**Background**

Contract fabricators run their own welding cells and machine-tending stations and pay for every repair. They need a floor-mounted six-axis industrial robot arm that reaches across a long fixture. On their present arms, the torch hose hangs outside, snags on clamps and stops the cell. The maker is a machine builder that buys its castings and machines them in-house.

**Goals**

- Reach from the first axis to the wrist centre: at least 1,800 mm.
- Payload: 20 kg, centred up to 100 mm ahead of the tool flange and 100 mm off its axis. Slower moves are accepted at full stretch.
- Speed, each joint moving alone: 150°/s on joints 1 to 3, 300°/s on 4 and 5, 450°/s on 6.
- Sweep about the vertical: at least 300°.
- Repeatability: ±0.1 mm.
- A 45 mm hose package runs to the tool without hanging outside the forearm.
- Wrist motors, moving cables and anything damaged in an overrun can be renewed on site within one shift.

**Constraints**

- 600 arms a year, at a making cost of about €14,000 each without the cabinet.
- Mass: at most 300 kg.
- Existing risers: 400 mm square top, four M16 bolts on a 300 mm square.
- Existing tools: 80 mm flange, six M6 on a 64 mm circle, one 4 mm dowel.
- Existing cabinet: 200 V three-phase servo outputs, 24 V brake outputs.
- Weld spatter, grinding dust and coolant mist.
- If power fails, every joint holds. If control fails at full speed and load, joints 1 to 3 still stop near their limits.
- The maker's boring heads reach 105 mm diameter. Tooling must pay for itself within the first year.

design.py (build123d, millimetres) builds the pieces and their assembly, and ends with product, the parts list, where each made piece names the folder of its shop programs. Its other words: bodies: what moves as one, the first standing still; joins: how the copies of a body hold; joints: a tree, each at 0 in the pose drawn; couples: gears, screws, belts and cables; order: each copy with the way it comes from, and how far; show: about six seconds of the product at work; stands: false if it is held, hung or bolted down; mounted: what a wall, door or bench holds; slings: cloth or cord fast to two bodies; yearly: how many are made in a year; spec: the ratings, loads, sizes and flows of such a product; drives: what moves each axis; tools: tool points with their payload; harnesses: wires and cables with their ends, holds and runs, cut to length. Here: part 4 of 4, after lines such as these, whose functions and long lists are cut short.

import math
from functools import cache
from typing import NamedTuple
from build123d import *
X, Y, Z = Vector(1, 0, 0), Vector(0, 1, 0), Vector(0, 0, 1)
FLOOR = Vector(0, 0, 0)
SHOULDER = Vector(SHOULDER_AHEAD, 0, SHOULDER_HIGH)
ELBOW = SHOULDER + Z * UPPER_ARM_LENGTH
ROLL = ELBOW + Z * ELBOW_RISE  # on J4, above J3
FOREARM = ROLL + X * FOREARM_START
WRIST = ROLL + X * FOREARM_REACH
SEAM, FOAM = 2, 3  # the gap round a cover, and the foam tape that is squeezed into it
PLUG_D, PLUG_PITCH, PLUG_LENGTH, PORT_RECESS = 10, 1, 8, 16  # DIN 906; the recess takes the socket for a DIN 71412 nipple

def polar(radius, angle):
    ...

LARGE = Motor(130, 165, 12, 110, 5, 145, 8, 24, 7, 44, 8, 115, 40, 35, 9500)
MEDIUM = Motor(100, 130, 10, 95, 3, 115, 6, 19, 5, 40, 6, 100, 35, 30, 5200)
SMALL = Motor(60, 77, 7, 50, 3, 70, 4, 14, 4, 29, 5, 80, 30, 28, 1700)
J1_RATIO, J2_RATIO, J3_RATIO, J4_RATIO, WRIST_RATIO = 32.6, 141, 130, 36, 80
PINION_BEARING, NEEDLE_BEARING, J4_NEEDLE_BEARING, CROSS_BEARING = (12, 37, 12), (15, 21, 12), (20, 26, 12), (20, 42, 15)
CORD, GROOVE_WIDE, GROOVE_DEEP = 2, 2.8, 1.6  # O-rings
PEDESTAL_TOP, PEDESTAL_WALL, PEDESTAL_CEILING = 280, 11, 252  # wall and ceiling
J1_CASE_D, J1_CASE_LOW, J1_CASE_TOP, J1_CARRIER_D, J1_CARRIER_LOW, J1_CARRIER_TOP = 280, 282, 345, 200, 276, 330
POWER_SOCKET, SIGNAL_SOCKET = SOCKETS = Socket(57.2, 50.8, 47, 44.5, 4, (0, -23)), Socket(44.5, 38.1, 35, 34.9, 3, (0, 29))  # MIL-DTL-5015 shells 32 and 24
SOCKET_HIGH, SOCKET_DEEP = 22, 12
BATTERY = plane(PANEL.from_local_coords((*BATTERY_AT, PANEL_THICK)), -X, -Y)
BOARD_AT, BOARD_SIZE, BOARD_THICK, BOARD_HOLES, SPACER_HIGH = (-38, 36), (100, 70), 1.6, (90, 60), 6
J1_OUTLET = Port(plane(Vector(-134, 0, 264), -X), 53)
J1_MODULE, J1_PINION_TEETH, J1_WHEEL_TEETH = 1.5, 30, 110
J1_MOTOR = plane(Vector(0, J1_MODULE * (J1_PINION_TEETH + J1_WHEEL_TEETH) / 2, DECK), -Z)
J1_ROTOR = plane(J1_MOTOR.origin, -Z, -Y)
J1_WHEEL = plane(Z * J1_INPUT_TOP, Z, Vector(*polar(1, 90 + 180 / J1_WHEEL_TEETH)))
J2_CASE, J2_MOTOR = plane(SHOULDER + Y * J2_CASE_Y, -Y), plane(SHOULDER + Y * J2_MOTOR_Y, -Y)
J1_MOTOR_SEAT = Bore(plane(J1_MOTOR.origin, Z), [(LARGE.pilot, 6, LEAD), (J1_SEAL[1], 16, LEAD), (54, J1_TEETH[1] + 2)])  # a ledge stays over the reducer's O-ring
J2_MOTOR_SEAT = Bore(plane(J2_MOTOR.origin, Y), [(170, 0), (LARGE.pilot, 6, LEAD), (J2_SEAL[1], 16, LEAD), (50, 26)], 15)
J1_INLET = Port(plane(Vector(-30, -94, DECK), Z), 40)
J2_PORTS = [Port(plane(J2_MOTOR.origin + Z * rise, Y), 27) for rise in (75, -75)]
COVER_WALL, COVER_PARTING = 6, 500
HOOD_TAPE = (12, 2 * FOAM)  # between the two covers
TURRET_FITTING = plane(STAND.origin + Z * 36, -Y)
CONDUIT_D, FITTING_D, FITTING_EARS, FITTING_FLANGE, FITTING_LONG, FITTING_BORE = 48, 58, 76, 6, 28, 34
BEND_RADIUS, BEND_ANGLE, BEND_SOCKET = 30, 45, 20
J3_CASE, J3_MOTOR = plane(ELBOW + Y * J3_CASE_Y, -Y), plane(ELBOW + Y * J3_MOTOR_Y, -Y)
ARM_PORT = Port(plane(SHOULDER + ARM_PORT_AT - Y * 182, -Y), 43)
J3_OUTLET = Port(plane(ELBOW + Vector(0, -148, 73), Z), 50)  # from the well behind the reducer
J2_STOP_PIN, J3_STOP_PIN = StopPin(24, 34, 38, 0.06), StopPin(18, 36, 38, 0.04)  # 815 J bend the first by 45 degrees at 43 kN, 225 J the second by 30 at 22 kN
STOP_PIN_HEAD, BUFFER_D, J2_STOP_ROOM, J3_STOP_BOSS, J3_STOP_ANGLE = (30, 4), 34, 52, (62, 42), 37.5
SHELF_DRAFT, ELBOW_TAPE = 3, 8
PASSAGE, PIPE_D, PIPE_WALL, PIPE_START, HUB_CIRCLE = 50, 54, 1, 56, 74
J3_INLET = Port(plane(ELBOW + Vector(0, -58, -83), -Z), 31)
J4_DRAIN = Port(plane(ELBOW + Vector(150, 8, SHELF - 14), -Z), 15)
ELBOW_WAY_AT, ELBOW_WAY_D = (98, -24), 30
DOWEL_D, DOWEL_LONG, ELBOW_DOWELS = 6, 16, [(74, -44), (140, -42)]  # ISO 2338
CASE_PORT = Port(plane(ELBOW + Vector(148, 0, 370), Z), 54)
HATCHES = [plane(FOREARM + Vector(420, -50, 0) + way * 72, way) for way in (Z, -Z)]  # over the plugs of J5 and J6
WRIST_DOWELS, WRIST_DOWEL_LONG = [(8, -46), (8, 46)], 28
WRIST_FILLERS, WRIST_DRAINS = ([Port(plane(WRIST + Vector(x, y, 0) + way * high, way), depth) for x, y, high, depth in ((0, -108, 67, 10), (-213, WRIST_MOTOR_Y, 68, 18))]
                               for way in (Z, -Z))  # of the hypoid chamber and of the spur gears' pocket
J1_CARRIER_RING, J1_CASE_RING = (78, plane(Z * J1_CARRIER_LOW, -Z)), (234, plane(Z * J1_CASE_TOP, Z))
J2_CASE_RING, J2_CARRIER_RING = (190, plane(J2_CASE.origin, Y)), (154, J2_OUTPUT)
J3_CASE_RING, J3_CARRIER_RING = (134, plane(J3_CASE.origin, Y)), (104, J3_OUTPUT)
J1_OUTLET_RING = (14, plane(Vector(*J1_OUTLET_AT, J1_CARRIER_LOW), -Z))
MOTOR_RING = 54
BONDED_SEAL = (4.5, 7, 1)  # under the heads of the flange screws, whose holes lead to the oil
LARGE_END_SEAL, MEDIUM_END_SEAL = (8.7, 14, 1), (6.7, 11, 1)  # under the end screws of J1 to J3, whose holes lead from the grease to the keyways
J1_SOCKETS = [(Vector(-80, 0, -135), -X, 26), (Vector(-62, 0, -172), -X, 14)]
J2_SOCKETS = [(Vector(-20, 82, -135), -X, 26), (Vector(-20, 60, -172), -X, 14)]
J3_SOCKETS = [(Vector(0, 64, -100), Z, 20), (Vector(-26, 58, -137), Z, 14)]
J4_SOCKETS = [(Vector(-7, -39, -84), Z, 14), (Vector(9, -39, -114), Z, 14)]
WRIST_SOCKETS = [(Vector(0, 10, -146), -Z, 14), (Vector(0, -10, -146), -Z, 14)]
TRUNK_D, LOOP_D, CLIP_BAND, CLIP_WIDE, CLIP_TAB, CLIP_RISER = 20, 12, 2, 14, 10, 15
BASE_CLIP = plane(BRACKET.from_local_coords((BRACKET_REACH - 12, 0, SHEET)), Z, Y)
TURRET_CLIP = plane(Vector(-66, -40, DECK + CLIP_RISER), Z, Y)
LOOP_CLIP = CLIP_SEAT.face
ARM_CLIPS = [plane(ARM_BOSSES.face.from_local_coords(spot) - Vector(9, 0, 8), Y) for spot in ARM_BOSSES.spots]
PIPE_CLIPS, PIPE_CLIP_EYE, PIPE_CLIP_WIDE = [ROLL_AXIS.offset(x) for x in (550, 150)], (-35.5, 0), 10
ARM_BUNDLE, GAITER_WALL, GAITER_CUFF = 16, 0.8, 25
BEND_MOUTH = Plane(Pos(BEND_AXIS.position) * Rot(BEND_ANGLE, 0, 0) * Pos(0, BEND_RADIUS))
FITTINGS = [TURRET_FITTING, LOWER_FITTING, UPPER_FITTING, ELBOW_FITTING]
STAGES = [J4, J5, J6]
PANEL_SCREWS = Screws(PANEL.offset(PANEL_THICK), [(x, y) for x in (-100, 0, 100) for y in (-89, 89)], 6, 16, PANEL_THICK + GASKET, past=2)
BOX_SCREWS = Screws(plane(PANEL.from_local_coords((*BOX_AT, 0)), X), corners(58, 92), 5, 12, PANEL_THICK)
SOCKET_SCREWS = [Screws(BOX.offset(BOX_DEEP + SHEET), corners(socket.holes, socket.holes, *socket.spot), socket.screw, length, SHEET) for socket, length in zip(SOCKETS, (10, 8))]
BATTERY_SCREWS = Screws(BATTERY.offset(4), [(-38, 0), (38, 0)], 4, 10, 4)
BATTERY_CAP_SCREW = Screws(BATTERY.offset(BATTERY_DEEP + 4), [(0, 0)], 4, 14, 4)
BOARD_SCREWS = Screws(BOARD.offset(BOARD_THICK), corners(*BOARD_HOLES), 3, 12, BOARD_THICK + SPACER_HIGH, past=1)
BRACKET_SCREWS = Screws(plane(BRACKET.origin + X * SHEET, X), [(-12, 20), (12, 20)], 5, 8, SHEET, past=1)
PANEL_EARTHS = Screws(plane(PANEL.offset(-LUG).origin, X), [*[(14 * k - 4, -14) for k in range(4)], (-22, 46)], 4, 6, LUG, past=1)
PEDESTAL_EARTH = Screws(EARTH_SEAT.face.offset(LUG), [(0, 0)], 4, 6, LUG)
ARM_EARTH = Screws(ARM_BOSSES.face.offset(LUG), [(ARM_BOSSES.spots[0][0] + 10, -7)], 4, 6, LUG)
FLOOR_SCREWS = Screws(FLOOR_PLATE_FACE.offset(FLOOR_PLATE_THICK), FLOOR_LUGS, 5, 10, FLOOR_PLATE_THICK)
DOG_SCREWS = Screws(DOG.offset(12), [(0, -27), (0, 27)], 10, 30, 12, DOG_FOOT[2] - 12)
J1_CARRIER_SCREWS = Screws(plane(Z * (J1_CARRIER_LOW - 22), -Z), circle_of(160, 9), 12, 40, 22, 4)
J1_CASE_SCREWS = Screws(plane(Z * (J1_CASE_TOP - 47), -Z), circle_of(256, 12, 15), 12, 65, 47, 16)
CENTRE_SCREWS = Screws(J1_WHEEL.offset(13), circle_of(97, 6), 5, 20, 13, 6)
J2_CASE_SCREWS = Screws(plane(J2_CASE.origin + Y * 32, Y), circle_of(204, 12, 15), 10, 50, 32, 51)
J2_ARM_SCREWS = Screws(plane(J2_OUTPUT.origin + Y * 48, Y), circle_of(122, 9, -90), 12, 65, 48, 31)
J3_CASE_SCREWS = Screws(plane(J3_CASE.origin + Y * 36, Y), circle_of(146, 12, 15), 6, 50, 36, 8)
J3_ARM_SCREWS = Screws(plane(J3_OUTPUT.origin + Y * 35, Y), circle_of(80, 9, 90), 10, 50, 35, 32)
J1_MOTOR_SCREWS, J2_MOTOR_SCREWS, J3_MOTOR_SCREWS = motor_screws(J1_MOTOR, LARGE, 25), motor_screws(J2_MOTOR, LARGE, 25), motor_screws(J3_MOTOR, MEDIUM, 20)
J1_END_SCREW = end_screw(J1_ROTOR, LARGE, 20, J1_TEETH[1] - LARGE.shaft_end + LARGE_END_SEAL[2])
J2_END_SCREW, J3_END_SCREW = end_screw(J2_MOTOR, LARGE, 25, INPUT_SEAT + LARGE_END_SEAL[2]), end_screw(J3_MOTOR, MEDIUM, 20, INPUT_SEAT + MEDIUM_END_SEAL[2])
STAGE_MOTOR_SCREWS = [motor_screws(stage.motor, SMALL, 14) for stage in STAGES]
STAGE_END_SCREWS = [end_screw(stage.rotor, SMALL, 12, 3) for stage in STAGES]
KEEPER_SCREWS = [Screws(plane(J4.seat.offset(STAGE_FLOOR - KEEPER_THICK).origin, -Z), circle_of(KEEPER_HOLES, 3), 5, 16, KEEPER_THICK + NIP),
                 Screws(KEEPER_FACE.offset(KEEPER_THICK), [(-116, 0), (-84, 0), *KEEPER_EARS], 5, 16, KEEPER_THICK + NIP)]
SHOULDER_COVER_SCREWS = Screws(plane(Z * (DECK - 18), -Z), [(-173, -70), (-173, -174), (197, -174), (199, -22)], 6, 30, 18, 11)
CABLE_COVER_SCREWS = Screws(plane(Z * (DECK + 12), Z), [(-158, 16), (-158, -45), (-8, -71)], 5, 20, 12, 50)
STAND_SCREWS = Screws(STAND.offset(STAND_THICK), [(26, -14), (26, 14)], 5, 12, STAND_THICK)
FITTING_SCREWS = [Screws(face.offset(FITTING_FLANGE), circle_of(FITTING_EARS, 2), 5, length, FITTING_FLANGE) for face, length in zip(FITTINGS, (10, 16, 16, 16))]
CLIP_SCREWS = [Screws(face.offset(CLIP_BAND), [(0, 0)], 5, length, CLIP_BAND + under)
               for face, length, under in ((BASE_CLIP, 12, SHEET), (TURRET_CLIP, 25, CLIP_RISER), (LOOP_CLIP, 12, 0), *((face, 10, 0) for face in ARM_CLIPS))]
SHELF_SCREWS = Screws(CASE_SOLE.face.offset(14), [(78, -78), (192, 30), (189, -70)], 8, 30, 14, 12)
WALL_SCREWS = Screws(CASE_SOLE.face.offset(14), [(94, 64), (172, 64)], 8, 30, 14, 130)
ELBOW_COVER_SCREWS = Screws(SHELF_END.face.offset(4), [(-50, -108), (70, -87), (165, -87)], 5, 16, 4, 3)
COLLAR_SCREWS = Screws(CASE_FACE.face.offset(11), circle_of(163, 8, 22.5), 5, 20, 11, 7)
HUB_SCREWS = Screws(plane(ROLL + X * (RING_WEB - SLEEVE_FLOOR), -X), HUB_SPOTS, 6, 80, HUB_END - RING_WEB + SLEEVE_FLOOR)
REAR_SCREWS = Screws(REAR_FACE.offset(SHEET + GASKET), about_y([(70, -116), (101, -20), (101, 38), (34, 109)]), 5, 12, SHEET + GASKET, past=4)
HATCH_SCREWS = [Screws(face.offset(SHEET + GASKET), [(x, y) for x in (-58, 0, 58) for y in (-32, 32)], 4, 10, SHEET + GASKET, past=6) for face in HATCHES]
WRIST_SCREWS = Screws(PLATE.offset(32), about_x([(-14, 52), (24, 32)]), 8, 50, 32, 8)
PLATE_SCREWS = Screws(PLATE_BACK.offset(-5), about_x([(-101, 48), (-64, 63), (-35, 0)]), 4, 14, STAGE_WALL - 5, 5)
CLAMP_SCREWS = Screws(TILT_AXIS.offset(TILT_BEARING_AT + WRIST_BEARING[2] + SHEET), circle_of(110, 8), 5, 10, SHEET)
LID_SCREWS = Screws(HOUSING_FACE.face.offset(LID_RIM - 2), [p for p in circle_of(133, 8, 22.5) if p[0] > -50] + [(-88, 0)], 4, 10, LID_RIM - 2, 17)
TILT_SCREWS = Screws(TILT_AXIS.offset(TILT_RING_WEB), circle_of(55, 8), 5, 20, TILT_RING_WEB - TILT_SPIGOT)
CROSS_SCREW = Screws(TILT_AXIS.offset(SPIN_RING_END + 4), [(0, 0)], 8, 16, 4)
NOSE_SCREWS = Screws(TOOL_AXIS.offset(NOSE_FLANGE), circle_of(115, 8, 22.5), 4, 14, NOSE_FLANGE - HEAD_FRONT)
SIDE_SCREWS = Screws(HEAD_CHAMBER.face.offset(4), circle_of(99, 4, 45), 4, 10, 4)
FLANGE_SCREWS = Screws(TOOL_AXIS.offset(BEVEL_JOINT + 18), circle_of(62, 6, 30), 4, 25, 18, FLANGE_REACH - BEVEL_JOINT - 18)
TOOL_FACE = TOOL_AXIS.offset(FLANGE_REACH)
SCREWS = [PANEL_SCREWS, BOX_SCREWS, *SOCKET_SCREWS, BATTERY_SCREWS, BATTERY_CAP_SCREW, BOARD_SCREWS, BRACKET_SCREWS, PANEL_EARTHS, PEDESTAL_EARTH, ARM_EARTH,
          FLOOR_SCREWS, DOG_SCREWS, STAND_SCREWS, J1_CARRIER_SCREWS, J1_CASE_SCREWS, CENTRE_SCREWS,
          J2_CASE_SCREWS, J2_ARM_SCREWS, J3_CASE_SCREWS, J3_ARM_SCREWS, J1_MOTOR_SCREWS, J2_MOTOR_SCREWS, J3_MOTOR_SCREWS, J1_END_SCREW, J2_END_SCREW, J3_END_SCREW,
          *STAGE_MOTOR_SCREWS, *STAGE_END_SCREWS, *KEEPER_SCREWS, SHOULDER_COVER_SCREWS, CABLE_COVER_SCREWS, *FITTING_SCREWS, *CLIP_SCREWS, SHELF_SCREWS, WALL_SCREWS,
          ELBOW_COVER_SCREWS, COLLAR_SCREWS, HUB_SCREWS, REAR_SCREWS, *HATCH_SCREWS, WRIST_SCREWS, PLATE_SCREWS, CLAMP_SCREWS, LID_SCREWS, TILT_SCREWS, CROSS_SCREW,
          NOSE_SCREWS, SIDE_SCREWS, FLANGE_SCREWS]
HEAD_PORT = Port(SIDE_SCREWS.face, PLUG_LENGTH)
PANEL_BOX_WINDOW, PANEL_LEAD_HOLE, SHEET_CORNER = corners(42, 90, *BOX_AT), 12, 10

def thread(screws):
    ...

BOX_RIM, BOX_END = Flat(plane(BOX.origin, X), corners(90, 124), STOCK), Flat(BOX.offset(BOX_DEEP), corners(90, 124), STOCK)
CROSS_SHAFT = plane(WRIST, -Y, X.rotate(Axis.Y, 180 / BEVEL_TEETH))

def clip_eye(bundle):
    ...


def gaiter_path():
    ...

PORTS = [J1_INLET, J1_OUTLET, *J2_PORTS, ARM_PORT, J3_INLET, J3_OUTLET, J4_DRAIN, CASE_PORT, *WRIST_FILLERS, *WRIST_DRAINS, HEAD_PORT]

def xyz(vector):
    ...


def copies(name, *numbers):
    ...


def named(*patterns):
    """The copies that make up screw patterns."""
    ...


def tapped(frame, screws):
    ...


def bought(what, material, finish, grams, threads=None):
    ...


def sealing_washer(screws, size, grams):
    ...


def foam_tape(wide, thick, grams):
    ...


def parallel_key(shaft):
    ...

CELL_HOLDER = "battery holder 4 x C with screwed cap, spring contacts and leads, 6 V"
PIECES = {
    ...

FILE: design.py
    "Shoulder seal": foam_tape(COVER_WALL, FOAM, 2), "Elbow seal": foam_tape(ELBOW_TAPE, FOAM, 3), "Hood seal": foam_tape(*HOOD_TAPE, 3),
    **{f"{axis} stop buffer": bought(f"polyurethane buffer sleeve {pin.diameter} x {BUFFER_D} x {pin.free}, 90 Shore A", "TPU", "black rubber", grams)
       for axis, pin, grams in (("J2", J2_STOP_PIN, 21), ("J3", J3_STOP_PIN, 30))},
    "Sealing washer": sealing_washer(FLANGE_SCREWS, BONDED_SEAL, 0.15),
    "Sealing washer M8": sealing_washer(J2_END_SCREW, LARGE_END_SEAL, 0.6), "Sealing washer M6": sealing_washer(J3_END_SCREW, MEDIUM_END_SEAL, 0.4),
    **{f"O-ring {mean - CORD}x{CORD}": {"bought": f"ORING {mean - CORD}x{CORD}"} for mean in (J1_CARRIER_RING[0], J1_OUTLET_RING[0], J1_CASE_RING[0], J2_CASE_RING[0], J2_CARRIER_RING[0], J3_CASE_RING[0], J3_CARRIER_RING[0], MOTOR_RING)},
    "Key 8x7": parallel_key(LARGE.shaft), "Key 6x6": parallel_key(MEDIUM.shaft), "Key 5x5": parallel_key(SMALL.shaft), "Key 4x4": parallel_key(PINION_BEARING[0]),
    "Pinion washer": bought("shaft end washer 8.4 x 32 x 3", "steel", "blackened steel", 18), "Gear washer": bought("shaft end washer 5.3 x 22 x 2", "steel", "blackened steel", 6),
    "Nut washer": bought("hardened washer 8.4 x 18 x 2.5", "steel", "blackened steel", 4), "Lock nut": {"bought": "ISO7040 M8"}, "Clip nut": {"bought": "ISO4032 M5"},
    "Elbow dowel": {"bought": f"ISO2338 {DOWEL_D}x{DOWEL_LONG}"}, "Wrist dowel": {"bought": f"ISO2338 {DOWEL_D}x{WRIST_DOWEL_LONG}"},
    "Taper plug": bought("taper screw plug DIN906 M10x1, steel, hexagon socket 5", "steel", "blackened steel", 4, [{"male": True, "d": PLUG_D, "pitch": PLUG_PITCH, "from": [0, 0, 0], "to": [0, 0, -PLUG_LENGTH]}]),
    "Core plug": bought("snap-in hole plug 60 mm", "LDPE", "black plastic", 9),
    "Cable gaiter": {**bought(f"wrap-round cable sleeve {CONDUIT_D} x 490, coated polyamide cloth with a hook-and-loop seam", "fabric", "grey plastic", 55), "flexible": True},  # the seam is not drawn
    "Cable grommet": bought(f"slit reducing insert NW36 to NW22, with strain relief for {ARM_BUNDLE} mm", "rubber", "black rubber", 34),  # the slit is not drawn
    "Lead bush": bought(f"push-in cable bush for a {PANEL_LEAD_HOLE} mm hole", "rubber", "black rubber", 1),
    "Pipe clip": bought(f"twin band clip {PIPE_D} and {LOOP_D} mm, rubber-lined steel", "steel", "zinc steel", 18),
    "Clip spacer": bought(f"spacer sleeve 5.3 x 14 x {CLIP_RISER}", "steel", "zinc steel", 8),
    "Conduit fitting": bought("flanged swivel conduit fitting NW36 with clamp ring", "PA6", "black plastic", 32),
    "Conduit elbow": bought("flanged conduit elbow NW36, 45 degrees, with clamp ring", "PA6", "grey plastic", 48),
    "Trunk clip": bought(f"P-clip {TRUNK_D} mm, band {CLIP_WIDE} wide, rubber-lined steel, M5", "steel", "zinc steel", 16),
    "Arm clip": bought(f"P-clip {ARM_BUNDLE} mm, band {CLIP_WIDE} wide, rubber-lined steel, M5", "steel", "zinc steel", 13),
    "Loop clip": bought(f"P-clip {LOOP_D} mm, band {CLIP_WIDE} wide, rubber-lined steel, M5", "steel", "zinc steel", 10),
    "Power socket": bought("circular flange socket MIL-DTL-5015 32-7, 35 solder pins: 7 of size 12 (23 A) and 28 of size 16 (13 A), 500 V", "aluminium", "aluminium", 95),
    "Signal socket": bought("circular flange socket MIL-DTL-5015 24-5, 16 solder pins of size 16", "aluminium", "aluminium", 50),
    "Battery holder": bought(CELL_HOLDER, "ABS", "black plastic", 90, tapped(BATTERY, BATTERY_CAP_SCREW)), "Battery cap": bought(CELL_HOLDER, "ABS", "black plastic", 16),
    "Cell": bought("alkaline cell LR14 (C), 1.5 V", "steel", "steel", 66),
    "Board spacer": bought(f"spacer sleeve 3.2 x 6 x {SPACER_HIGH}", "brass", "brass", 1),
    **{f"Screw M{p.size}x{p.length}": {"bought": f"ISO4762 M{p.size}x{p.length}", "finish": "blackened steel"} for p in SCREWS},
}


def motor_case(name, number=1):
    return [f"{name} motor {part}-{number}" for part in ("stator", "brake", "encoder")]


def plugs(*ports):
    return copies("Taper plug", *[k for k, port in enumerate(PORTS, 1) if any(port is p for p in ports)])


SEALING_WASHERS = copies("Sealing washer", *range(1, len(FLANGE_SCREWS.spots) + 1))
NEEDLES = ["J4 needle bearing-1", *copies("Needle bearing", 1, 2)]
CONDUIT_ENDS = ["Conduit elbow-1", *copies("Conduit fitting", 1, 2, 3)]
STAGE_MOTORS = [("J4", 1), ("Wrist", 1), ("Wrist", 2)]
BODIES = {
    "base": ["Pedestal-1"],

    "turret": ["Turret-1", "J1 reducer case-1", "O-ring 232x2-1", "Centre bearing outer ring-1", "Tube seal-1", "J1 seal-1", "J2 seal-1", "Stop block-1", *motor_case("J1"), *motor_case("J2"),
               "J2 reducer case-1", "O-ring 188x2-1", "Shoulder cover-1", "Cable cover-1", "Conduit elbow-1", "Trunk clip-2", "Clip spacer-1", *plugs(J1_INLET, *J2_PORTS),
               "Shoulder seal-1", "Hood seal-1", "J2 stop pin-1", "J2 stop buffer-1", "Conduit bracket-1",
               *named(J1_CASE_SCREWS, DOG_SCREWS, J1_MOTOR_SCREWS, J2_MOTOR_SCREWS, J2_CASE_SCREWS, SHOULDER_COVER_SCREWS, CABLE_COVER_SCREWS, STAND_SCREWS, FITTING_SCREWS[0], CLIP_SCREWS[1])],
    "upper arm": ["Upper arm-1", "J2 reducer carrier-1", "J3 reducer carrier-1", "O-ring 152x2-1", "O-ring 102x2-1", *copies("Core plug", 1, 2), *copies("Conduit fitting", 1, 2), "Cable gaiter-1", "Cable grommet-2", *plugs(ARM_PORT, J3_OUTLET),
                  *copies("Arm clip", 1, 2), *named(J2_ARM_SCREWS, J3_ARM_SCREWS, *FITTING_SCREWS[1:3], *CLIP_SCREWS[3:], ARM_EARTH)],
    "elbow": ["Elbow housing-1", "J3 reducer case-1", "O-ring 132x2-1", "J3 seal-1", *motor_case("J3"), *motor_case("J4"), "O-ring 52x2-1", "Elbow cover-1", *copies("Elbow dowel", 1, 2), "Roll case-1",
              *copies("Pinion bearing outer ring", 1, 2), "Keeper plate-1", "Roll bearing outer ring-1", "Roll collar-1", "Hub seal-1", "Sleeve seal-1", "Loop clip-1", "Rear gasket-1", "Rear cover-1",
              "Conduit fitting-3", "Cable grommet-1", NEEDLES[0], *plugs(J3_INLET, J4_DRAIN, CASE_PORT), "Elbow seal-1", "J3 stop pin-1", "J3 stop buffer-1",
              *named(J3_CASE_SCREWS, J3_MOTOR_SCREWS, STAGE_MOTOR_SCREWS[0], KEEPER_SCREWS[0], SHELF_SCREWS, WALL_SCREWS, ELBOW_COVER_SCREWS, COLLAR_SCREWS, REAR_SCREWS, FITTING_SCREWS[3], CLIP_SCREWS[2])],
    "forearm": ["Forearm-1", "Roll hub-1", "Roll bearing inner ring-1", "J4 hypoid ring-1", "Brimmed sleeve-1", "Guide pipe-1", "Pipe seal-1", "Motor plate-1", *copies("Wrist dowel", 1, 2),
                "Wrist housing-1", *motor_case("Wrist", 1), *motor_case("Wrist", 2), *copies("O-ring 52x2", 2, 3), *copies("Pinion bearing outer ring", 3, 4, 5, 6), "Wrist keeper-1",
                "Wrist seal-1", "Wrist bearing outer ring-1", "Clamp ring-1", "Wrist cover-1", *plugs(*WRIST_FILLERS, *WRIST_DRAINS), *copies("Pipe clip", 1, 2), *NEEDLES[1:],
                *copies("Hatch gasket", 1, 2), *copies("Forearm hatch", 1, 2), *named(HUB_SCREWS, *HATCH_SCREWS, WRIST_SCREWS, PLATE_SCREWS, *STAGE_MOTOR_SCREWS[1:], KEEPER_SCREWS[1], CLAMP_SCREWS, LID_SCREWS)],
    "head": ["Wrist head-1", "Wrist bearing inner ring-1", "J5 hypoid ring-1", *copies("Cross bearing outer ring", 1, 2), "Head cover-1", "Wrist bearing outer ring-2", "Nose cap-1", "Wrist seal-2",
             "Seal track-1", "Liner seal-1", *plugs(HEAD_PORT), *named(TILT_SCREWS, NOSE_SCREWS, SIDE_SCREWS)],
    "flange": ["Tool flange-1", "Mitre ring-1", "Ring shim-1", "Head liner-1", "Wrist bearing inner ring-2", *SEALING_WASHERS, *named(FLANGE_SCREWS)],
    "J1 centre gear": ["Centre gear-1", "J1 reducer input-1", "Centre bearing inner ring-1", *named(CENTRE_SCREWS)],
    "J1 rotor": ["J1 motor rotor-1", "J1 pinion-1", "Key 8x7-1", "Pinion washer-1", "Sealing washer M8-1", *named(J1_END_SCREW)],
    "J2 rotor": ["J2 motor rotor-1", "J2 reducer input-1", "Key 8x7-2", "Sealing washer M8-2", *named(J2_END_SCREW)],
    "J3 rotor": ["J3 motor rotor-1", "J3 reducer input-1", "Key 6x6-1", "Sealing washer M6-1", *named(J3_END_SCREW)],
    **{f"J{k + 3} rotor": [f"{motor} motor rotor-{n}", f"J{k + 3} motor gear-1", f"Key 5x5-{k}", f"Gear washer-{k}", *named(STAGE_END_SCREWS[k - 1])] for k, (motor, n) in enumerate(STAGE_MOTORS, 1)},
    **{f"J{k + 3} pinion": [f"J{k + 3} hypoid pinion-1", f"J{k + 3} shaft gear-1", f"Key 4x4-{k}", f"Nut washer-{k}", f"Lock nut-{k}", *copies("Pinion bearing inner ring", 2 * k - 1, 2 * k)] for k in (1, 2, 3)},
    "J6 cross shaft": ["Mitre shaft-1", "J6 hypoid ring-1", "Shaft shim-1", "Cross spacer-1", "Pinion washer-2", *copies("Cross bearing inner ring", 1, 2), *named(CROSS_SCREW)],
}

PRESSED = {
    "Pedestal-1": ["Cable tube-1", "J1 stop pin-1"], "Turret-1": ["Tube seal-1", "J1 seal-1", "J2 seal-1", "J2 stop pin-1"], "Connector panel-1": ["Lead bush-1"],
    "Centre gear-1": ["Centre bearing inner ring-1"],
    "Elbow housing-1": ["J3 seal-1", "J3 stop pin-1", *copies("Elbow dowel", 1, 2)], "Roll case-1": ["Sleeve seal-1", NEEDLES[0]], "Roll collar-1": ["Hub seal-1"],
    "Wrist housing-1": ["Wrist seal-1", *copies("Wrist dowel", 1, 2), *NEEDLES[1:]], "Nose cap-1": ["Wrist seal-2"], "Mitre shaft-1": ["J6 hypoid ring-1"],
    "Wrist head-1": ["Liner seal-1", *copies("Cross bearing outer ring", 1, 2)], "Tool flange-1": ["Head liner-1"], "Guide pipe-1": ["Pipe seal-1"],
}
JOINS = [*[[piece, host, "press"] for host, pieces in PRESSED.items() for piece in pieces], *[[plug, "Upper arm-1", "snap"] for plug in copies("Core plug", 1, 2)],
         *[[clip, "Guide pipe-1", "clamp"] for clip in copies("Pipe clip", 1, 2)], ["Conduit fitting-2", "Cable gaiter-1", "clamp"],
         ["Shoulder seal-1", "Turret-1", "glue"], ["Hood seal-1", "Shoulder cover-1", "glue"], ["Elbow seal-1", "Elbow housing-1", "glue"],  # the tapes' own adhesive
         ["Guide pipe-1", "Roll hub-1", "glue"], ["Centre bearing outer ring-1", "Turret-1", "glue"], ["Seal track-1", "Wrist head-1", "glue"]]  # retaining compound


def hinge(name, on, moves, at, axis, travel=None):
    return {"name": name, "type": "hinge", "on": on, "moves": moves, "at": xyz(at), "axis": xyz(axis), **({"range": travel} if travel else {})}


def spinner(name, on, frame):
    return hinge(name, on, name, frame.origin, frame.z_dir)


JOINTS = [
    hinge("J1", "base", "turret", Z * J1_CASE_LOW, Z, [-170, 170]),
    hinge("J2", "turret", "upper arm", SHOULDER, Y, [-100, 160]),
    hinge("J3", "upper arm", "elbow", ELBOW, -Y, [-80, 185]),
    hinge("J4", "elbow", "forearm", FOREARM, X, [-200, 200]),
    hinge("J5", "forearm", "head", WRIST, -Y, [-180, 180]),
    hinge("J6", "head", "flange", TOOL_FACE.origin, X, [-450, 450]),
    spinner("J1 centre gear", "turret", J1_WHEEL), spinner("J1 rotor", "turret", J1_MOTOR_SEAT.face), spinner("J2 rotor", "turret", J2_MOTOR_SEAT.face), spinner("J3 rotor", "elbow", J3_MOTOR),
    *[spinner(f"J{k} {part}", link, frame) for k, link, stage in zip((4, 5, 6), ("elbow", "forearm", "forearm"), STAGES) for part, frame in (("pinion", stage.pinion), ("rotor", stage.rotor))],
    spinner("J6 cross shaft", "head", CROSS_SHAFT),
]
# Shims set the hypoid meshes; they are not drawn
COUPLES = [
    {"follows": "J1 centre gear", "drive": "J1", "ratio": -J1_RATIO, "between": ["J1 reducer input-1", "J1 reducer carrier-1"], "unit": True},
    {"follows": "J1 rotor", "drive": "J1 centre gear", "ratio": -J1_WHEEL_TEETH / J1_PINION_TEETH, "between": ["J1 pinion-1", "Centre gear-1"]},
    {"follows": "J2 rotor", "drive": "J2", "ratio": J2_RATIO, "between": ["J2 reducer input-1", "J2 reducer carrier-1"], "unit": True},
    {"follows": "J3 rotor", "drive": "J3", "ratio": -J3_RATIO, "between": ["J3 reducer input-1", "J3 reducer carrier-1"], "unit": True},
    {"follows": "J4 pinion", "drive": "J4", "ratio": J4_RATIO, "between": ["J4 hypoid pinion-1", "J4 hypoid ring-1"], "unit": True},
    {"follows": "J5 pinion", "drive": "J5", "ratio": WRIST_RATIO, "between": ["J5 hypoid pinion-1", "J5 hypoid ring-1"], "unit": True},
    {"follows": "J6 cross shaft", "drive": "J6", "ratio": -1, "between": ["Mitre shaft-1", "Mitre ring-1"]},
    {"follows": "J6 pinion", "drive": "J6 cross shaft", "ratio": WRIST_RATIO, "between": ["J6 hypoid pinion-1", "J6 hypoid ring-1"], "unit": True},
    *[{"follows": f"J{k} rotor", "drive": f"J{k} pinion", "ratio": -stage.driven.teeth / stage.driver.teeth, "between": [f"J{k} motor gear-1", f"J{k} shaft gear-1"]} for k, stage in enumerate(STAGES, 4)],
]


def drive(joint, motor, number, rated, peak, speed, **more):
    return {"joint": joint, "by": [f"{motor} motor stator-{number}", f"{motor} motor rotor-{number}"], "rated": rated, "peak": peak, "speed": speed, "brake": True, **more}


# Motor torque x ratio x efficiency (cycloidal 0.8, hypoid 0.6 to 0.7), and no more than the reducer bears.
# A motor gives its full torque up to its rated power (J1 and J2: 2000 rpm, half the top speed), and less from there on.
DRIVES = [drive("J1", "J1", 1, 1140, 2400, 195), drive("J2", "J2", 1, 1225, 3060, 175), drive("J3", "J3", 1, 500, 1250, 180),
          drive("J4", "J4", 1, 65, 150, 360), drive("J5", "Wrist", 1, 58, 120, 360), drive("J6", "Wrist", 2, 38, 80, 550, **{"with": "J5"})]


def put(names, way=None, travel=0):
    return {"put": [names] if isinstance(names, str) else names, **({"from": xyz(way), "travel": travel} if travel else {})}


def fasten(pattern, reach=10):
    return put(named(pattern), pattern.face.z_dir, pattern.length + pattern.sunk + reach)


def built_aside(name, steps, way, travel):
    return [{"group": name, "steps": steps}, put(f"@{name}", way, travel)]


def bearing(name, number=1):
    return [f"{name} outer ring-{number}", f"{name} inner ring-{number}"]


def fit_motor(axis, motor, number, frame, key, on_shaft, end, screws):
    steps = [put([*motor_case(motor, number), f"{motor} motor rotor-{number}"]), put(key, frame.x_dir, 80), *[put(name, frame.z_dir, 70) for name in on_shaft], fasten(end)]
    return [*built_aside(f"{axis} motor", steps, -frame.z_dir, 260), fasten(screws, 200)]


def fit_stage_motor(k):
    on_shaft = [f"O-ring 52x2-{k}", f"J{k + 3} motor gear-1", f"Gear washer-{k}"]
    return fit_motor(f"J{k + 3}", *STAGE_MOTORS[k - 1], STAGES[k - 1].rotor, f"Key 5x5-{k}", on_shaft, STAGE_END_SCREWS[k - 1], STAGE_MOTOR_SCREWS[k - 1])


def fit_pinions(keeper, screws, *numbers):
    shafts, gears = [], []
    for k in numbers:
        frame = STAGES[k - 1].pinion
        back = -frame.z_dir
        shaft = [put(f"J{k + 3} hypoid pinion-1"), *[put(bearing("Pinion bearing", n), back, 65) for n in (2 * k, 2 * k - 1)], put(f"Key 4x4-{k}", frame.x_dir, 30)]
        shafts += [put(NEEDLES[k - 1], back, 230), *built_aside(f"J{k + 3} pinion shaft", shaft, back, 230)]
        gears += [put(name, back, 50) for name in (f"J{k + 3} shaft gear-1", f"Nut washer-{k}", f"Lock nut-{k}")]
    return [*shafts, put(keeper, screws.face.z_dir, 50), fasten(screws, 30), *gears]


def fit_stop(axis):
    return built_aside(f"{axis} stop", [put(f"{axis} stop pin-1"), put(f"{axis} stop buffer-1", Y, 80)], -Y, 120)


def fit_conduit_end(k):
    return [put(CONDUIT_ENDS[k - 1], FITTINGS[k - 1].z_dir, 60), fasten(FITTING_SCREWS[k - 1])]


def fit_plugs(*ports):
    return [put(plugs(port), port.face.z_dir, 30) for port in ports]


def fit_socket(name, k):
    """It goes into the box after its cups are soldered."""
    return [put(name, -X, 45), fasten(SOCKET_SCREWS[k])]


ORDER = [
    put("Pedestal-1"), put("Cable tube-1", Z, 60), put("J1 stop pin-1", Z, 70), *fit_plugs(J1_OUTLET), fasten(PEDESTAL_EARTH, PEDESTAL_TOP),
    *built_aside("turret", [
        put("Turret-1"), put("Tube seal-1", -Z, 70), put("J1 seal-1", Z, 40), put("J2 seal-1", Y, 40), *fit_plugs(J1_INLET, *J2_PORTS), *fit_stop("J2"),
        *built_aside("J1 reducer", [
            put(["J1 reducer case-1", "J1 reducer carrier-1"]),
            # The bearing covers the gear's screws, so it is pressed on after them, with the reducer's input standing on the anvil
            *built_aside("centre gear", [put("J1 reducer input-1"), put("Centre gear-1", Z, 30), fasten(CENTRE_SCREWS), put(bearing("Centre bearing"), Z, 30)], Z, 50),
            put("O-ring 232x2-1", Z, 50), put(["O-ring 76x2-1", "O-ring 12x2-1"], -Z, 20)], -Z, 70),
        fasten(J1_CASE_SCREWS), put("Stop block-1", -Z, 110), fasten(DOG_SCREWS)], Z, 160),
    fasten(J1_CARRIER_SCREWS, PEDESTAL_TOP),
    *built_aside("upper arm", [
        put("Upper arm-1"), *fit_plugs(ARM_PORT, J3_OUTLET), put(["O-ring 152x2-1", "O-ring 102x2-1"], Y, 30),
        put(["J2 reducer carrier-1", "J2 reducer case-1"], Y, 40), fasten(J2_ARM_SCREWS), put(["J3 reducer carrier-1", "J3 reducer case-1"], Y, 100), fasten(J3_ARM_SCREWS),
        put(["O-ring 188x2-1", "O-ring 132x2-1"], Y, 40), *fit_conduit_end(2), *fit_conduit_end(3)], -Y, 150),
    fasten(J2_CASE_SCREWS),
    *fit_motor("J2", "J2", 1, J2_MOTOR, "Key 8x7-2", ["J2 reducer input-1", "Sealing washer M8-2"], J2_END_SCREW, J2_MOTOR_SCREWS),
    *fit_motor("J1", "J1", 1, J1_ROTOR, "Key 8x7-1", ["J1 pinion-1", "Pinion washer-1", "Sealing washer M8-1"], J1_END_SCREW, J1_MOTOR_SCREWS),
    *built_aside("elbow", [
        put("Roll case-1"), put("Sleeve seal-1", X, 100), *fit_pinions("Keeper plate-1", KEEPER_SCREWS[0], 1), put("J4 hypoid ring-1", X, 80), put(bearing("Roll bearing"), X, 50), put("Roll hub-1", X, 50),
        *built_aside("collar", [put("Roll collar-1"), put("Hub seal-1", X, 20)], X, 50), fasten(COLLAR_SCREWS), *fit_plugs(CASE_PORT), *fit_conduit_end(4),
        put("Forearm-1", X, 40), put("Brimmed sleeve-1", -X, 120), fasten(HUB_SCREWS, 110), put("Guide pipe-1", -X, 760), put("Pipe clip-1", X, 280),
        put("Pipe clip-2", -X, 120), put("Loop clip-1", -X, 50), fasten(CLIP_SCREWS[2]),
        *built_aside("elbow housing", [put("Elbow housing-1"), put("J3 seal-1", Y, 40), put(copies("Elbow dowel", 1, 2), Z, 40), *fit_plugs(J3_INLET, J4_DRAIN), *fit_stop("J3")], -Z, 60),
        fasten(SHELF_SCREWS), fasten(WALL_SCREWS)], Y, 300),
    fasten(J3_CASE_SCREWS),
    *fit_stage_motor(1),
    *fit_motor("J3", "J3", 1, J3_MOTOR, "Key 6x6-1", ["J3 reducer input-1", "Sealing washer M6-1"], J3_END_SCREW, J3_MOTOR_SCREWS),
    *built_aside("wrist", [
        put("Wrist housing-1"), put("Wrist seal-1", -Y, 80), put(bearing("Wrist bearing", 1), -Y, 80), put("Clamp ring-1", -Y, 70), fasten(CLAMP_SCREWS),
        *built_aside("head", [
            put("Wrist head-1"), put("Seal track-1", -Y, 40), put(bearing("Cross bearing", 1), Y, 130), put("Shaft shim-1", Y, 130), put("Mitre shaft-1", Y, 200),
            put("Cross spacer-1", -Y, 80), put(bearing("Cross bearing", 2), -Y, 60),
            *built_aside("flange", [put("Tool flange-1"), put(bearing("Wrist bearing", 2), -X, 30), put("Ring shim-1", -X, 30), put("Mitre ring-1", -X, 30),
                                    put(SEALING_WASHERS, X, 40), fasten(FLANGE_SCREWS), put("Head liner-1", -X, 40)], X, 140),
            *built_aside("nose", [put("Nose cap-1"), put("Wrist seal-2", X, 20)], X, 60), fasten(NOSE_SCREWS),
            put("Liner seal-1", -X, 30), put("Head cover-1", Y, 30), fasten(SIDE_SCREWS), *fit_plugs(HEAD_PORT)], Y, 200),
        put("J5 hypoid ring-1", -Y, 70), fasten(TILT_SCREWS), *fit_pinions("Wrist keeper-1", KEEPER_SCREWS[1], 2, 3),
        put("J6 hypoid ring-1", -Y, 70), put("Pinion washer-2", -Y, 30), fasten(CROSS_SCREW), put("Wrist cover-1", -Y, 30), fasten(LID_SCREWS), *fit_plugs(*WRIST_FILLERS, *WRIST_DRAINS),
        put(copies("Wrist dowel", 1, 2), -X, 30), put("Motor plate-1", -X, 40), fasten(PLATE_SCREWS), *fit_stage_motor(2), *fit_stage_motor(3)], X, 180),
    fasten(WRIST_SCREWS),
    put("Conduit bracket-1", Z, 60), fasten(STAND_SCREWS, 60), *fit_conduit_end(1), put("Panel gasket-1", -X, 60),
    *built_aside("panel", [
        put("Connector panel-1"), put("Connector box-1", -X, 30), fasten(BOX_SCREWS),
        put("Lead bush-1", X, 20), put("Battery holder-1", -X, 150), fasten(BATTERY_SCREWS), put(copies("Board spacer", 1, 2, 3, 4), X, 20), put("Encoder board-1", X, 30), fasten(BOARD_SCREWS),
        *fit_socket("Signal socket-1", 1),
        put("Cable bracket-1", X, 40), fasten(BRACKET_SCREWS), put("Trunk clip-1", Z, 200), fasten(CLIP_SCREWS[0]), put("Clip nut-1", -Z, 20), fasten(PANEL_EARTHS)], -X, 160),
    fasten(PANEL_SCREWS), *fit_socket("Power socket-1", 0),
    put("Clip spacer-1", Z, 60), put("Trunk clip-2", Z, 60), fasten(CLIP_SCREWS[1]), put("Floor plate-1", -Z, 30), fasten(FLOOR_SCREWS),
    put(copies("Arm clip", 1, 2), Y, 90), *[fasten(screws, 80) for screws in (*CLIP_SCREWS[3:], ARM_EARTH)], put(copies("Core plug", 1, 2), Y, 60),
    put("Cable grommet-1", -Y, 60), put("Cable grommet-2", Z, 60), {"put": ["Cable gaiter-1"], "in_place": "opened"},
    *[put(f"{name}-{k}", face.z_dir, 30) for k, face in enumerate(HATCHES, 1) for name in ("Hatch gasket", "Forearm hatch")], *map(fasten, HATCH_SCREWS),
    put("Pipe seal-1", -X, 200), put("Rear gasket-1", -X, 200), put("Rear cover-1", -X, 200), fasten(REAR_SCREWS),
    put("Elbow seal-1", Y, 200), put("Elbow cover-1", Y, 200), fasten(ELBOW_COVER_SCREWS),
    {"put": ["Shoulder seal-1"], "path": [[0, 2, 0], [0, 0, 330]]}, {"put": ["Shoulder cover-1"], "path": [[0, 1.5, 0], [30, 0, 0], [0, 0, 330]]}, fasten(SHOULDER_COVER_SCREWS),
    {"put": ["Hood seal-1"], "path": [[0, -10, 0], [0, 0, 330]]}, put("Cable cover-1", Z, 70), fasten(CABLE_COVER_SCREWS),
    put(copies("Cell", 1, 2, 3, 4), -X, 150), put("Battery cap-1", -X, 100), fasten(BATTERY_CAP_SCREW),
]

# ---------------------------------------------------------------- wiring
# The controller stands in a cabinet of its own. Its stop buttons open the drives' contactors and the brake outputs, so that all six spring brakes close.
#   Rail                      Source                          Way                                                 Load
#   3 x 200 V, 12 A (35 peak) servo amplifiers 1 and 2        power socket, AWG14, M23                            J1 and J2 motors
#   3 x 200 V, 8 A (24 peak)  servo amplifier 3               power socket, AWG16, M17                            J3 motor
#   3 x 200 V, 2.6 A (8 peak) servo amplifiers 4 to 6         power socket, AWG20, Micro-Fit                      J4 to J6 motors
#   24 V, 3.3 A               brake outputs 1 to 6            power socket, AWG24, in each motor's plug           six brakes
#   5 V, 0.6 A                encoder inputs 1 to 6 (RS-485)  signal socket, encoder board, six screened cables   six encoders
#   6 V, 0.3 mA               four LR14 cells                 encoder board, the same cables                      the encoders' turn counters
#   Earth                     cabinet                         power socket, five earth screws on the panel        six motor frames, upper arm and pedestal
# The cables' screens end on their GND cores
WIRE_COLOURS = ["red", "white", "black", "green-yellow", "orange", "blue"]
CORE_COLOURS = ["red", "black", "pink", "grey", "green", "yellow"]
MOTOR_WIRING = [  # motor, its number, frame, sockets, plugs, wire, motor and brake amps
    ("J1", 1, J1_MOTOR, J1_SOCKETS, ("M23 6", "M12 8"), "AWG14 PTFE", 12, 0.9), ("J2", 1, J2_MOTOR, J2_SOCKETS, ("M23 6", "M12 8"), "AWG14 PTFE", 12, 0.9),
    ("J3", 1, J3_MOTOR, J3_SOCKETS, ("M17 6", "M12 8"), "AWG16 PTFE", 8, 0.6),
    *[(*motor, stage.motor, sockets, ("Micro-Fit 2x3", "Nano-Fit 2x3"), "AWG20", 2.6, 0.3) for motor, stage, sockets in zip(STAGE_MOTORS, STAGES, (J4_SOCKETS, WRIST_SOCKETS, WRIST_SOCKETS))]]
PIN_PITCH, LOOP_TURNS = 5, 1.75
EARTH_WIRE = "AWG14 flex green-yellow"
# The power socket's contacts as (axis, pin of its motor). The first seven are of size 12: the phases of J1 and J2, and the earth.
POWER_PINS = [*[(axis, pin) for axis in (1, 2) for pin in (1, 2, 3)], "PE", *[(axis, pin) for axis in range(1, 7) for pin in range(1 if axis > 2 else 5, 7)]]


def encoder_nets(axis):
    return ["+5V", "GND", "+6V", "GND", f"DATA{axis}_P", f"DATA{axis}_N"]


def motor_nets(axis):
    return [f"U{axis}", f"V{axis}", f"W{axis}", "PE", f"BRAKE{axis}", "BRAKE_0V"]


SIGNAL_NETS = ["+5V_IN", "GND", *[name for axis in range(1, 7) for name in encoder_nets(axis)[4:]], "+5V_IN", "GND"]


def solder_cups(socket, shell, count):
    back = BOX_END.face.from_local_coords((*shell.spot, -SOCKET_DEEP))
    grid = sorted((Vector(0, i + j / 2, j * math.sqrt(3) / 2) * PIN_PITCH for i in range(-3, 4) for j in range(-3, 4)), key=lambda v: round(v.length, 3))
    return {"on": socket, "by": "solder", "at": xyz(back), "out": xyz(X), "pins": {str(k + 1): xyz(back + grid[k]) for k in range(count)}}


def motor_ends(*axes):
    ends = {}
    for axis in axes:
        motor, number, frame, sockets, plugs, *_ = MOTOR_WIRING[axis - 1]
        fitting = {"Wrist": {"after": "@wrist"}, "J3": {"fitted_in_place": True}}.get(motor, {})  # through the hatches; the round shells go on behind the conduits
        for end, part, (mouth, out, _), plug in zip(("motor", "encoder"), ("encoder" if motor == "Wrist" else "brake", "encoder"), sockets, plugs):
            ends[f"{end}{axis}"] = {"on": f"{motor} motor {part}-{number}", "by": plug, "at": xyz(frame.from_local_coords(mouth)), "out": xyz(frame.from_local_coords(out) - frame.origin),
                                    "keyed": "axis number on a sleeve", **fitting}
    return ends


def coupling(other, out):
    """The two plug pairs in the roll case at which the forearm's harness parts from the arm's."""
    return {f"{end}s": {"body": "elbow", "by": plug, "at": xyz(ELBOW + at), "out": xyz(out), "row": xyz(3 * X + Y), "mates": f"{other}.{end}s", "after": "@panel"}
            for end, plug, at in (("motor", "Micro-Fit 2x6", (87, -12, 151)), ("encoder", "Nano-Fit 2x6", (87, -12, 139)))}


def contact(end, axis, pin):
    """Where a wire of the arm's harness ends."""
    return f"{end}{axis}.{pin}" if axis < 5 else f"{end}s.{6 * (axis - 5) + pin}"


def supply(axis, pin):
    return f"power.{POWER_PINS.index((axis, pin)) + 1}" if (axis, pin) in POWER_PINS else f"earth{axis + 1}.1"


def motor_wires(axis, onward=False):
    *_, size, amps, brake = MOTOR_WIRING[axis - 1]
    wires = []
    for pin, (name, colour) in enumerate(zip(motor_nets(axis), WIRE_COLOURS), 1):
        ends = (contact("motor", axis, pin), f"motor{axis}.{pin}") if onward else (supply(axis, pin), contact("motor", axis, pin))
        wires.append([name, *ends, f"{size if pin < 5 else 'AWG24'} flex {colour}", 0 if name == "PE" else amps if pin < 5 else brake])
    return wires


def encoder_cable(axis, onward=False):
    cores = []
    for pin, (name, colour) in enumerate(zip(encoder_nets(axis), CORE_COLOURS), 1):
        plug, place = contact("encoder", axis, pin).split(".")
        cores.append([name, *((place, str(pin)) if onward else (str(pin), place)), colour, 0.1])
    return {"kind": "6x0.14 screened robot cable", "d": 5, "from": plug if onward else f"board{axis}", "to": f"encoder{axis}" if onward else plug, "cores": cores}


def lug(screws, number, out):
    screw = named(screws)[number - 1]
    return {"on": screw, "by": "ring M4", "at": xyz(thread(screws).face.from_local_coords(screws.spots[number - 1])), "out": xyz(out), "row": xyz(screws.face.z_dir), "after": screw}


def clipped(clip, face, bundle):
    return {"by": clip, "at": xyz(face.from_local_coords(clip_eye(bundle))), "along": xyz(face.y_dir), "after": clip}


def gripped(piece, face):
    return {"by": piece, "at": xyz(face.origin), "along": xyz(face.z_dir)}


def breakout(origin, at, way):
    return {"at": xyz(origin + at), "along": xyz(way)}


def run(start, length, end, origin=FLOOR, points=(), cover=None):
    return {"via": [start, length, *[xyz(origin + p) for p in points], end], **({"cover": cover} if cover else {})}


ROLL_LOOP = [(80 + k, *polar(60 - 0.8 * k, 44 * k - 67)) for k in range(1, round(8 * LOOP_TURNS))]
# Two slack turns on the floor plate wind and unwind with J1, and rise into the cable tube: radius, angle, z
J1_COIL = [(*polar(radius, angle), z) for radius, angle, z in ((66, -90, 82), (108, -52, 56), (126, -15, 30), (126, 25, 21), (120, 70, 21), (112, 115, 21), (104, 160, 21), (98, 205, 21), (94, 250, 21),
                                                              (90, 295, 21), (86, 340, 24), (80, 385, 34), (72, 430, 52), (62, 475, 78), (48, 520, 112), (32, 565, 155), (16, 610, 205), (4, 655, 260))]
LOWER_CONDUIT, UPPER_CONDUIT = "grey conduit 36", "grey conduit 22"
CONDUIT_GRIPS = [Plane(TURRET_FITTING.location * BEND_MOUTH.location).offset(BEND_SOCKET / 2), *[face.offset(FITTING_LONG / 2) for face in FITTINGS[1:]]]
HARNESSES = [
    {"name": "Arm", "after": "@panel",  # it comes on the panel and is drawn up link by link; clips and covers follow
     "ends": {"power": solder_cups("Power socket-1", POWER_SOCKET, len(POWER_PINS)), **motor_ends(1, 2, 3, 4), **coupling("Forearm", X - 3 * Y),
              **{f"board{axis}": {"board": "Encoder board-1", "ref": f"J{axis + 1}", "keyed": "axis number on a sleeve"} for axis in range(1, 7)},
              **{f"earth{k}": lug(PANEL_EARTHS, k, -Z if k > 1 else -Y) for k in range(1, 5)}, "bond": lug(ARM_EARTH, 1, Z - X / 2)},
     "holds": {"panel": breakout(FLOOR, (-92, 30, 130), Vector(-0.2, -0.5, -1)), "base": clipped("Trunk clip-1", BASE_CLIP, TRUNK_D), "turret": clipped("Trunk clip-2", TURRET_CLIP, TRUNK_D),
               "shoulder": breakout(FLOOR, (-135, 70, 470), Z), "fitting1": gripped(CONDUIT_ENDS[0], CONDUIT_GRIPS[0]), "fitting2": gripped(CONDUIT_ENDS[1], CONDUIT_GRIPS[1]),
               **{f"grommet{k}": {**gripped(f"Cable grommet-{k}", CONDUIT_GRIPS[-k]), "after": f"Cable grommet-{k}"} for k in (1, 2)},
               **{f"arm{k}": clipped(f"Arm clip-{k}", face, ARM_BUNDLE) for k, face in enumerate(ARM_CLIPS, 1)},
               "case": breakout(ELBOW, (122, -56, 152), Y - X), "shelf": breakout(ELBOW, (*ELBOW_WAY_AT, 66), -Z)},
     "runs": [run("power", 280, "base", points=[(-212, -70, 126), (-192, -80, 150), (-178, -56, 160), (-160, -48, 135), (-125, -66, 125), (-95, -58, 95)], cover="braid"),  # slack in the box, to draw the socket out
              *[run(f"board{axis}", 95, "panel", points=[(-72, 12 * axis - 4, 180)]) for axis in range(1, 7)],
              run("panel", 120, "base", points=[(-102, 0, 100), (-92, -38, 90)]),
              run("power", 220, "earth1", points=[(-215, -45, 125), (-195, -38, 150), (-175, -40, 175), (-155, -60, 165), (-122, -54, 146), (-124, -34, 134)], cover="sleeve"),
              *[run(f"earth{k}", 104 + 10 * k, "base", points=[(-120, 10 * k - 30, 100)]) for k in (2, 3, 4)],
              run("base", 1480, "turret", points=[*J1_COIL, (8, 0, 360), (-14, -8, 420)], cover="braid"),
              run("turret", 160, "shoulder", points=[(-100, -10, 424), (-118, 28, 419)], cover="braid"),
              run("shoulder", 105, "motor1", points=[(-168, 95, 515)]), run("shoulder", 190, "encoder1", points=[(-160, 75, 520), (-150, 100, 568)]),
              run("shoulder", 325, "motor2", points=[(-110, 60, 570), (-30, 112, 607)], cover="braid"), run("shoulder", 350, "encoder2", points=[(-115, 140, 505), (-70, 160, 580)]),
              run("turret", 146, "fitting1", points=[(-105, -30, 430), (-120, -75, 436)]),
              run("fitting1", 616, "fitting2", points=[(-105, -175, 365), (-50, -232, 340), (40, -258, 375), (110, -250, 470), (146, -232, 590)], cover=LOWER_CONDUIT),
              run("fitting2", 180, "arm1", cover="braid"), run("arm1", 202, "arm2", cover="braid"), run("arm2", 166, "grommet2", cover="braid"),
              run("arm1", 105, "bond", SHOULDER, [(12, -218, 410), (-5, -216, 428), (-22, -232, 418)]),
              run("grommet2", 474, "grommet1", ELBOW, [gaiter_path() @ (k / 8) for k in range(1, 8)], UPPER_CONDUIT),  # clamped at both ends, inside the gaiter
              run("grommet1", 46, "case"), run("case", 118, "shelf", ELBOW, [(*ELBOW_WAY_AT, 125)]), run("case", 56, "motors"), run("case", 54, "encoders"),
              run("shelf", 135, "motor3", ELBOW, [(70, -28, 42), (20, -20, 62)]), run("shelf", 215, "encoder3", ELBOW, [(70, -30, 36), (10, -26, 62), (-26, 15, 60)]),
              run("shelf", 66, "motor4"), run("shelf", 95, "encoder4")],
     "wires": [*[wire for axis in range(1, 7) for wire in motor_wires(axis)],
               ["PE", f"power.{POWER_PINS.index('PE') + 1}", "earth1.1", EARTH_WIRE, 0], ["PE", "earth4.1", "bond.1", "AWG16 PTFE flex green-yellow", 0]],
     "cables": [encoder_cable(axis) for axis in range(1, 7)]},
    {"name": "Forearm", "after": "Guide pipe-1",
     "ends": {**coupling("Arm", 3 * Y - X), **motor_ends(5, 6)},
     "holds": {"loop": clipped("Loop clip-1", LOOP_CLIP, LOOP_D),
               **{f"pipe{k}": {"by": f"Pipe clip-{k}", "at": xyz(face.from_local_coords(PIPE_CLIP_EYE)), "along": xyz(X), "after": f"Pipe clip-{k}"} for k, face in enumerate(PIPE_CLIPS, 1)}},
     "runs": [run("motors", 40, "loop"), run("encoders", 46, "loop"), run("loop", 635, "pipe2", ROLL, ROLL_LOOP, "braid"), run("pipe2", 402, "pipe1", cover="braid"),
              *[run("pipe1", 120, f"{end}{axis}") for axis in (5, 6) for end in ("motor", "encoder")]],
     "wires": [wire for axis in (5, 6) for wire in motor_wires(axis, True)],
     "cables": [encoder_cable(axis, True) for axis in (5, 6)]},
    {"name": "Earth strap", "after": "@panel",
     "ends": {"panel": lug(PANEL_EARTHS, 5, Z), "pedestal": lug(PEDESTAL_EARTH, 1, -X)},
     "runs": [run("panel", 160, "pedestal", points=[(-115, -55, 222), (-95, -50, 235), (-92, -10, 242)])],
     "wires": [["PE", "panel.1", "pedestal.1", EARTH_WIRE, 0]]},

    {"name": "Signal lead", "after": "Encoder board-1",
     "ends": {"socket": solder_cups("Signal socket-1", SIGNAL_SOCKET, len(SIGNAL_NETS)), "board": {"board": "Encoder board-1", "ref": "J1"}},
     "runs": [run("socket", 295, "board", points=[(-215, -80, 192), (-195, -62, 198), (-178, -42, 194), (-160, -70, 190), (-135, -62, 182), (-100, -10, 168)], cover="twisted")],
     "wires": [[name, f"socket.{pin}", f"board.{pin}", f"AWG24 {CORE_COLOURS[4 * name.startswith('DATA') + (pin + 1) % 2]}", 0.3] for pin, name in enumerate(SIGNAL_NETS, 1)]},
    {"name": "Battery lead", "after": "Encoder board-1",
     "ends": {"holder": {"on": "Battery holder-1", "by": "lead", "at": xyz(BATTERY.origin), "out": xyz(X), "row": xyz(Y), "pitch": 2}, "board": {"board": "Encoder board-1", "ref": "J8"}},
     "runs": [run("holder", 90, "board", points=[(-112, 52, 115), (-102, 57, 145)], cover="sleeve")],
     "wires": [["+6V_CELLS", "holder.1", "board.1", "AWG24 red", 0.01], ["GND", "holder.2", "board.2", "AWG24 black", 0.01]]},
]

product = {
    "name": "Six-axis hollow-wrist industrial robot arm, long forearm",
    "yearly": 600,
    "pieces": PIECES,
    "bodies": BODIES,
    "joins": JOINS,
    "joints": JOINTS,
    "couples": COUPLES,
    "slings": [["Cable gaiter-1", "upper arm", "elbow"]],
    "drives": DRIVES,
    "tools": [{"on": "Tool flange-1", "at": xyz(TOOL_FACE.origin), "payload_kg": 20}],
    "harnesses": HARNESSES,
    "order": ORDER,
    "show": [
        {"move": {"J1": -50, "J2": 35, "J3": -10, "J5": -45}, "seconds": 1.2},
        {"move": {"J2": 5, "J3": 10, "J5": -95, "J6": -120}, "seconds": 1},
        {"move": {"J1": 45, "J4": 110, "J5": -60, "J6": 340}, "seconds": 1.6},
        {"move": {"J2": 40, "J3": 25, "J4": -95, "J5": 70}, "seconds": 1.2},
        {"move": {"J1": 0, "J2": 0, "J3": 0, "J4": 0, "J5": 0, "J6": 0}, "seconds": 1.4}],
    "stands": False,
    "mounted": ["Pedestal-1"],
    "spec": {"grams": 260000},
}
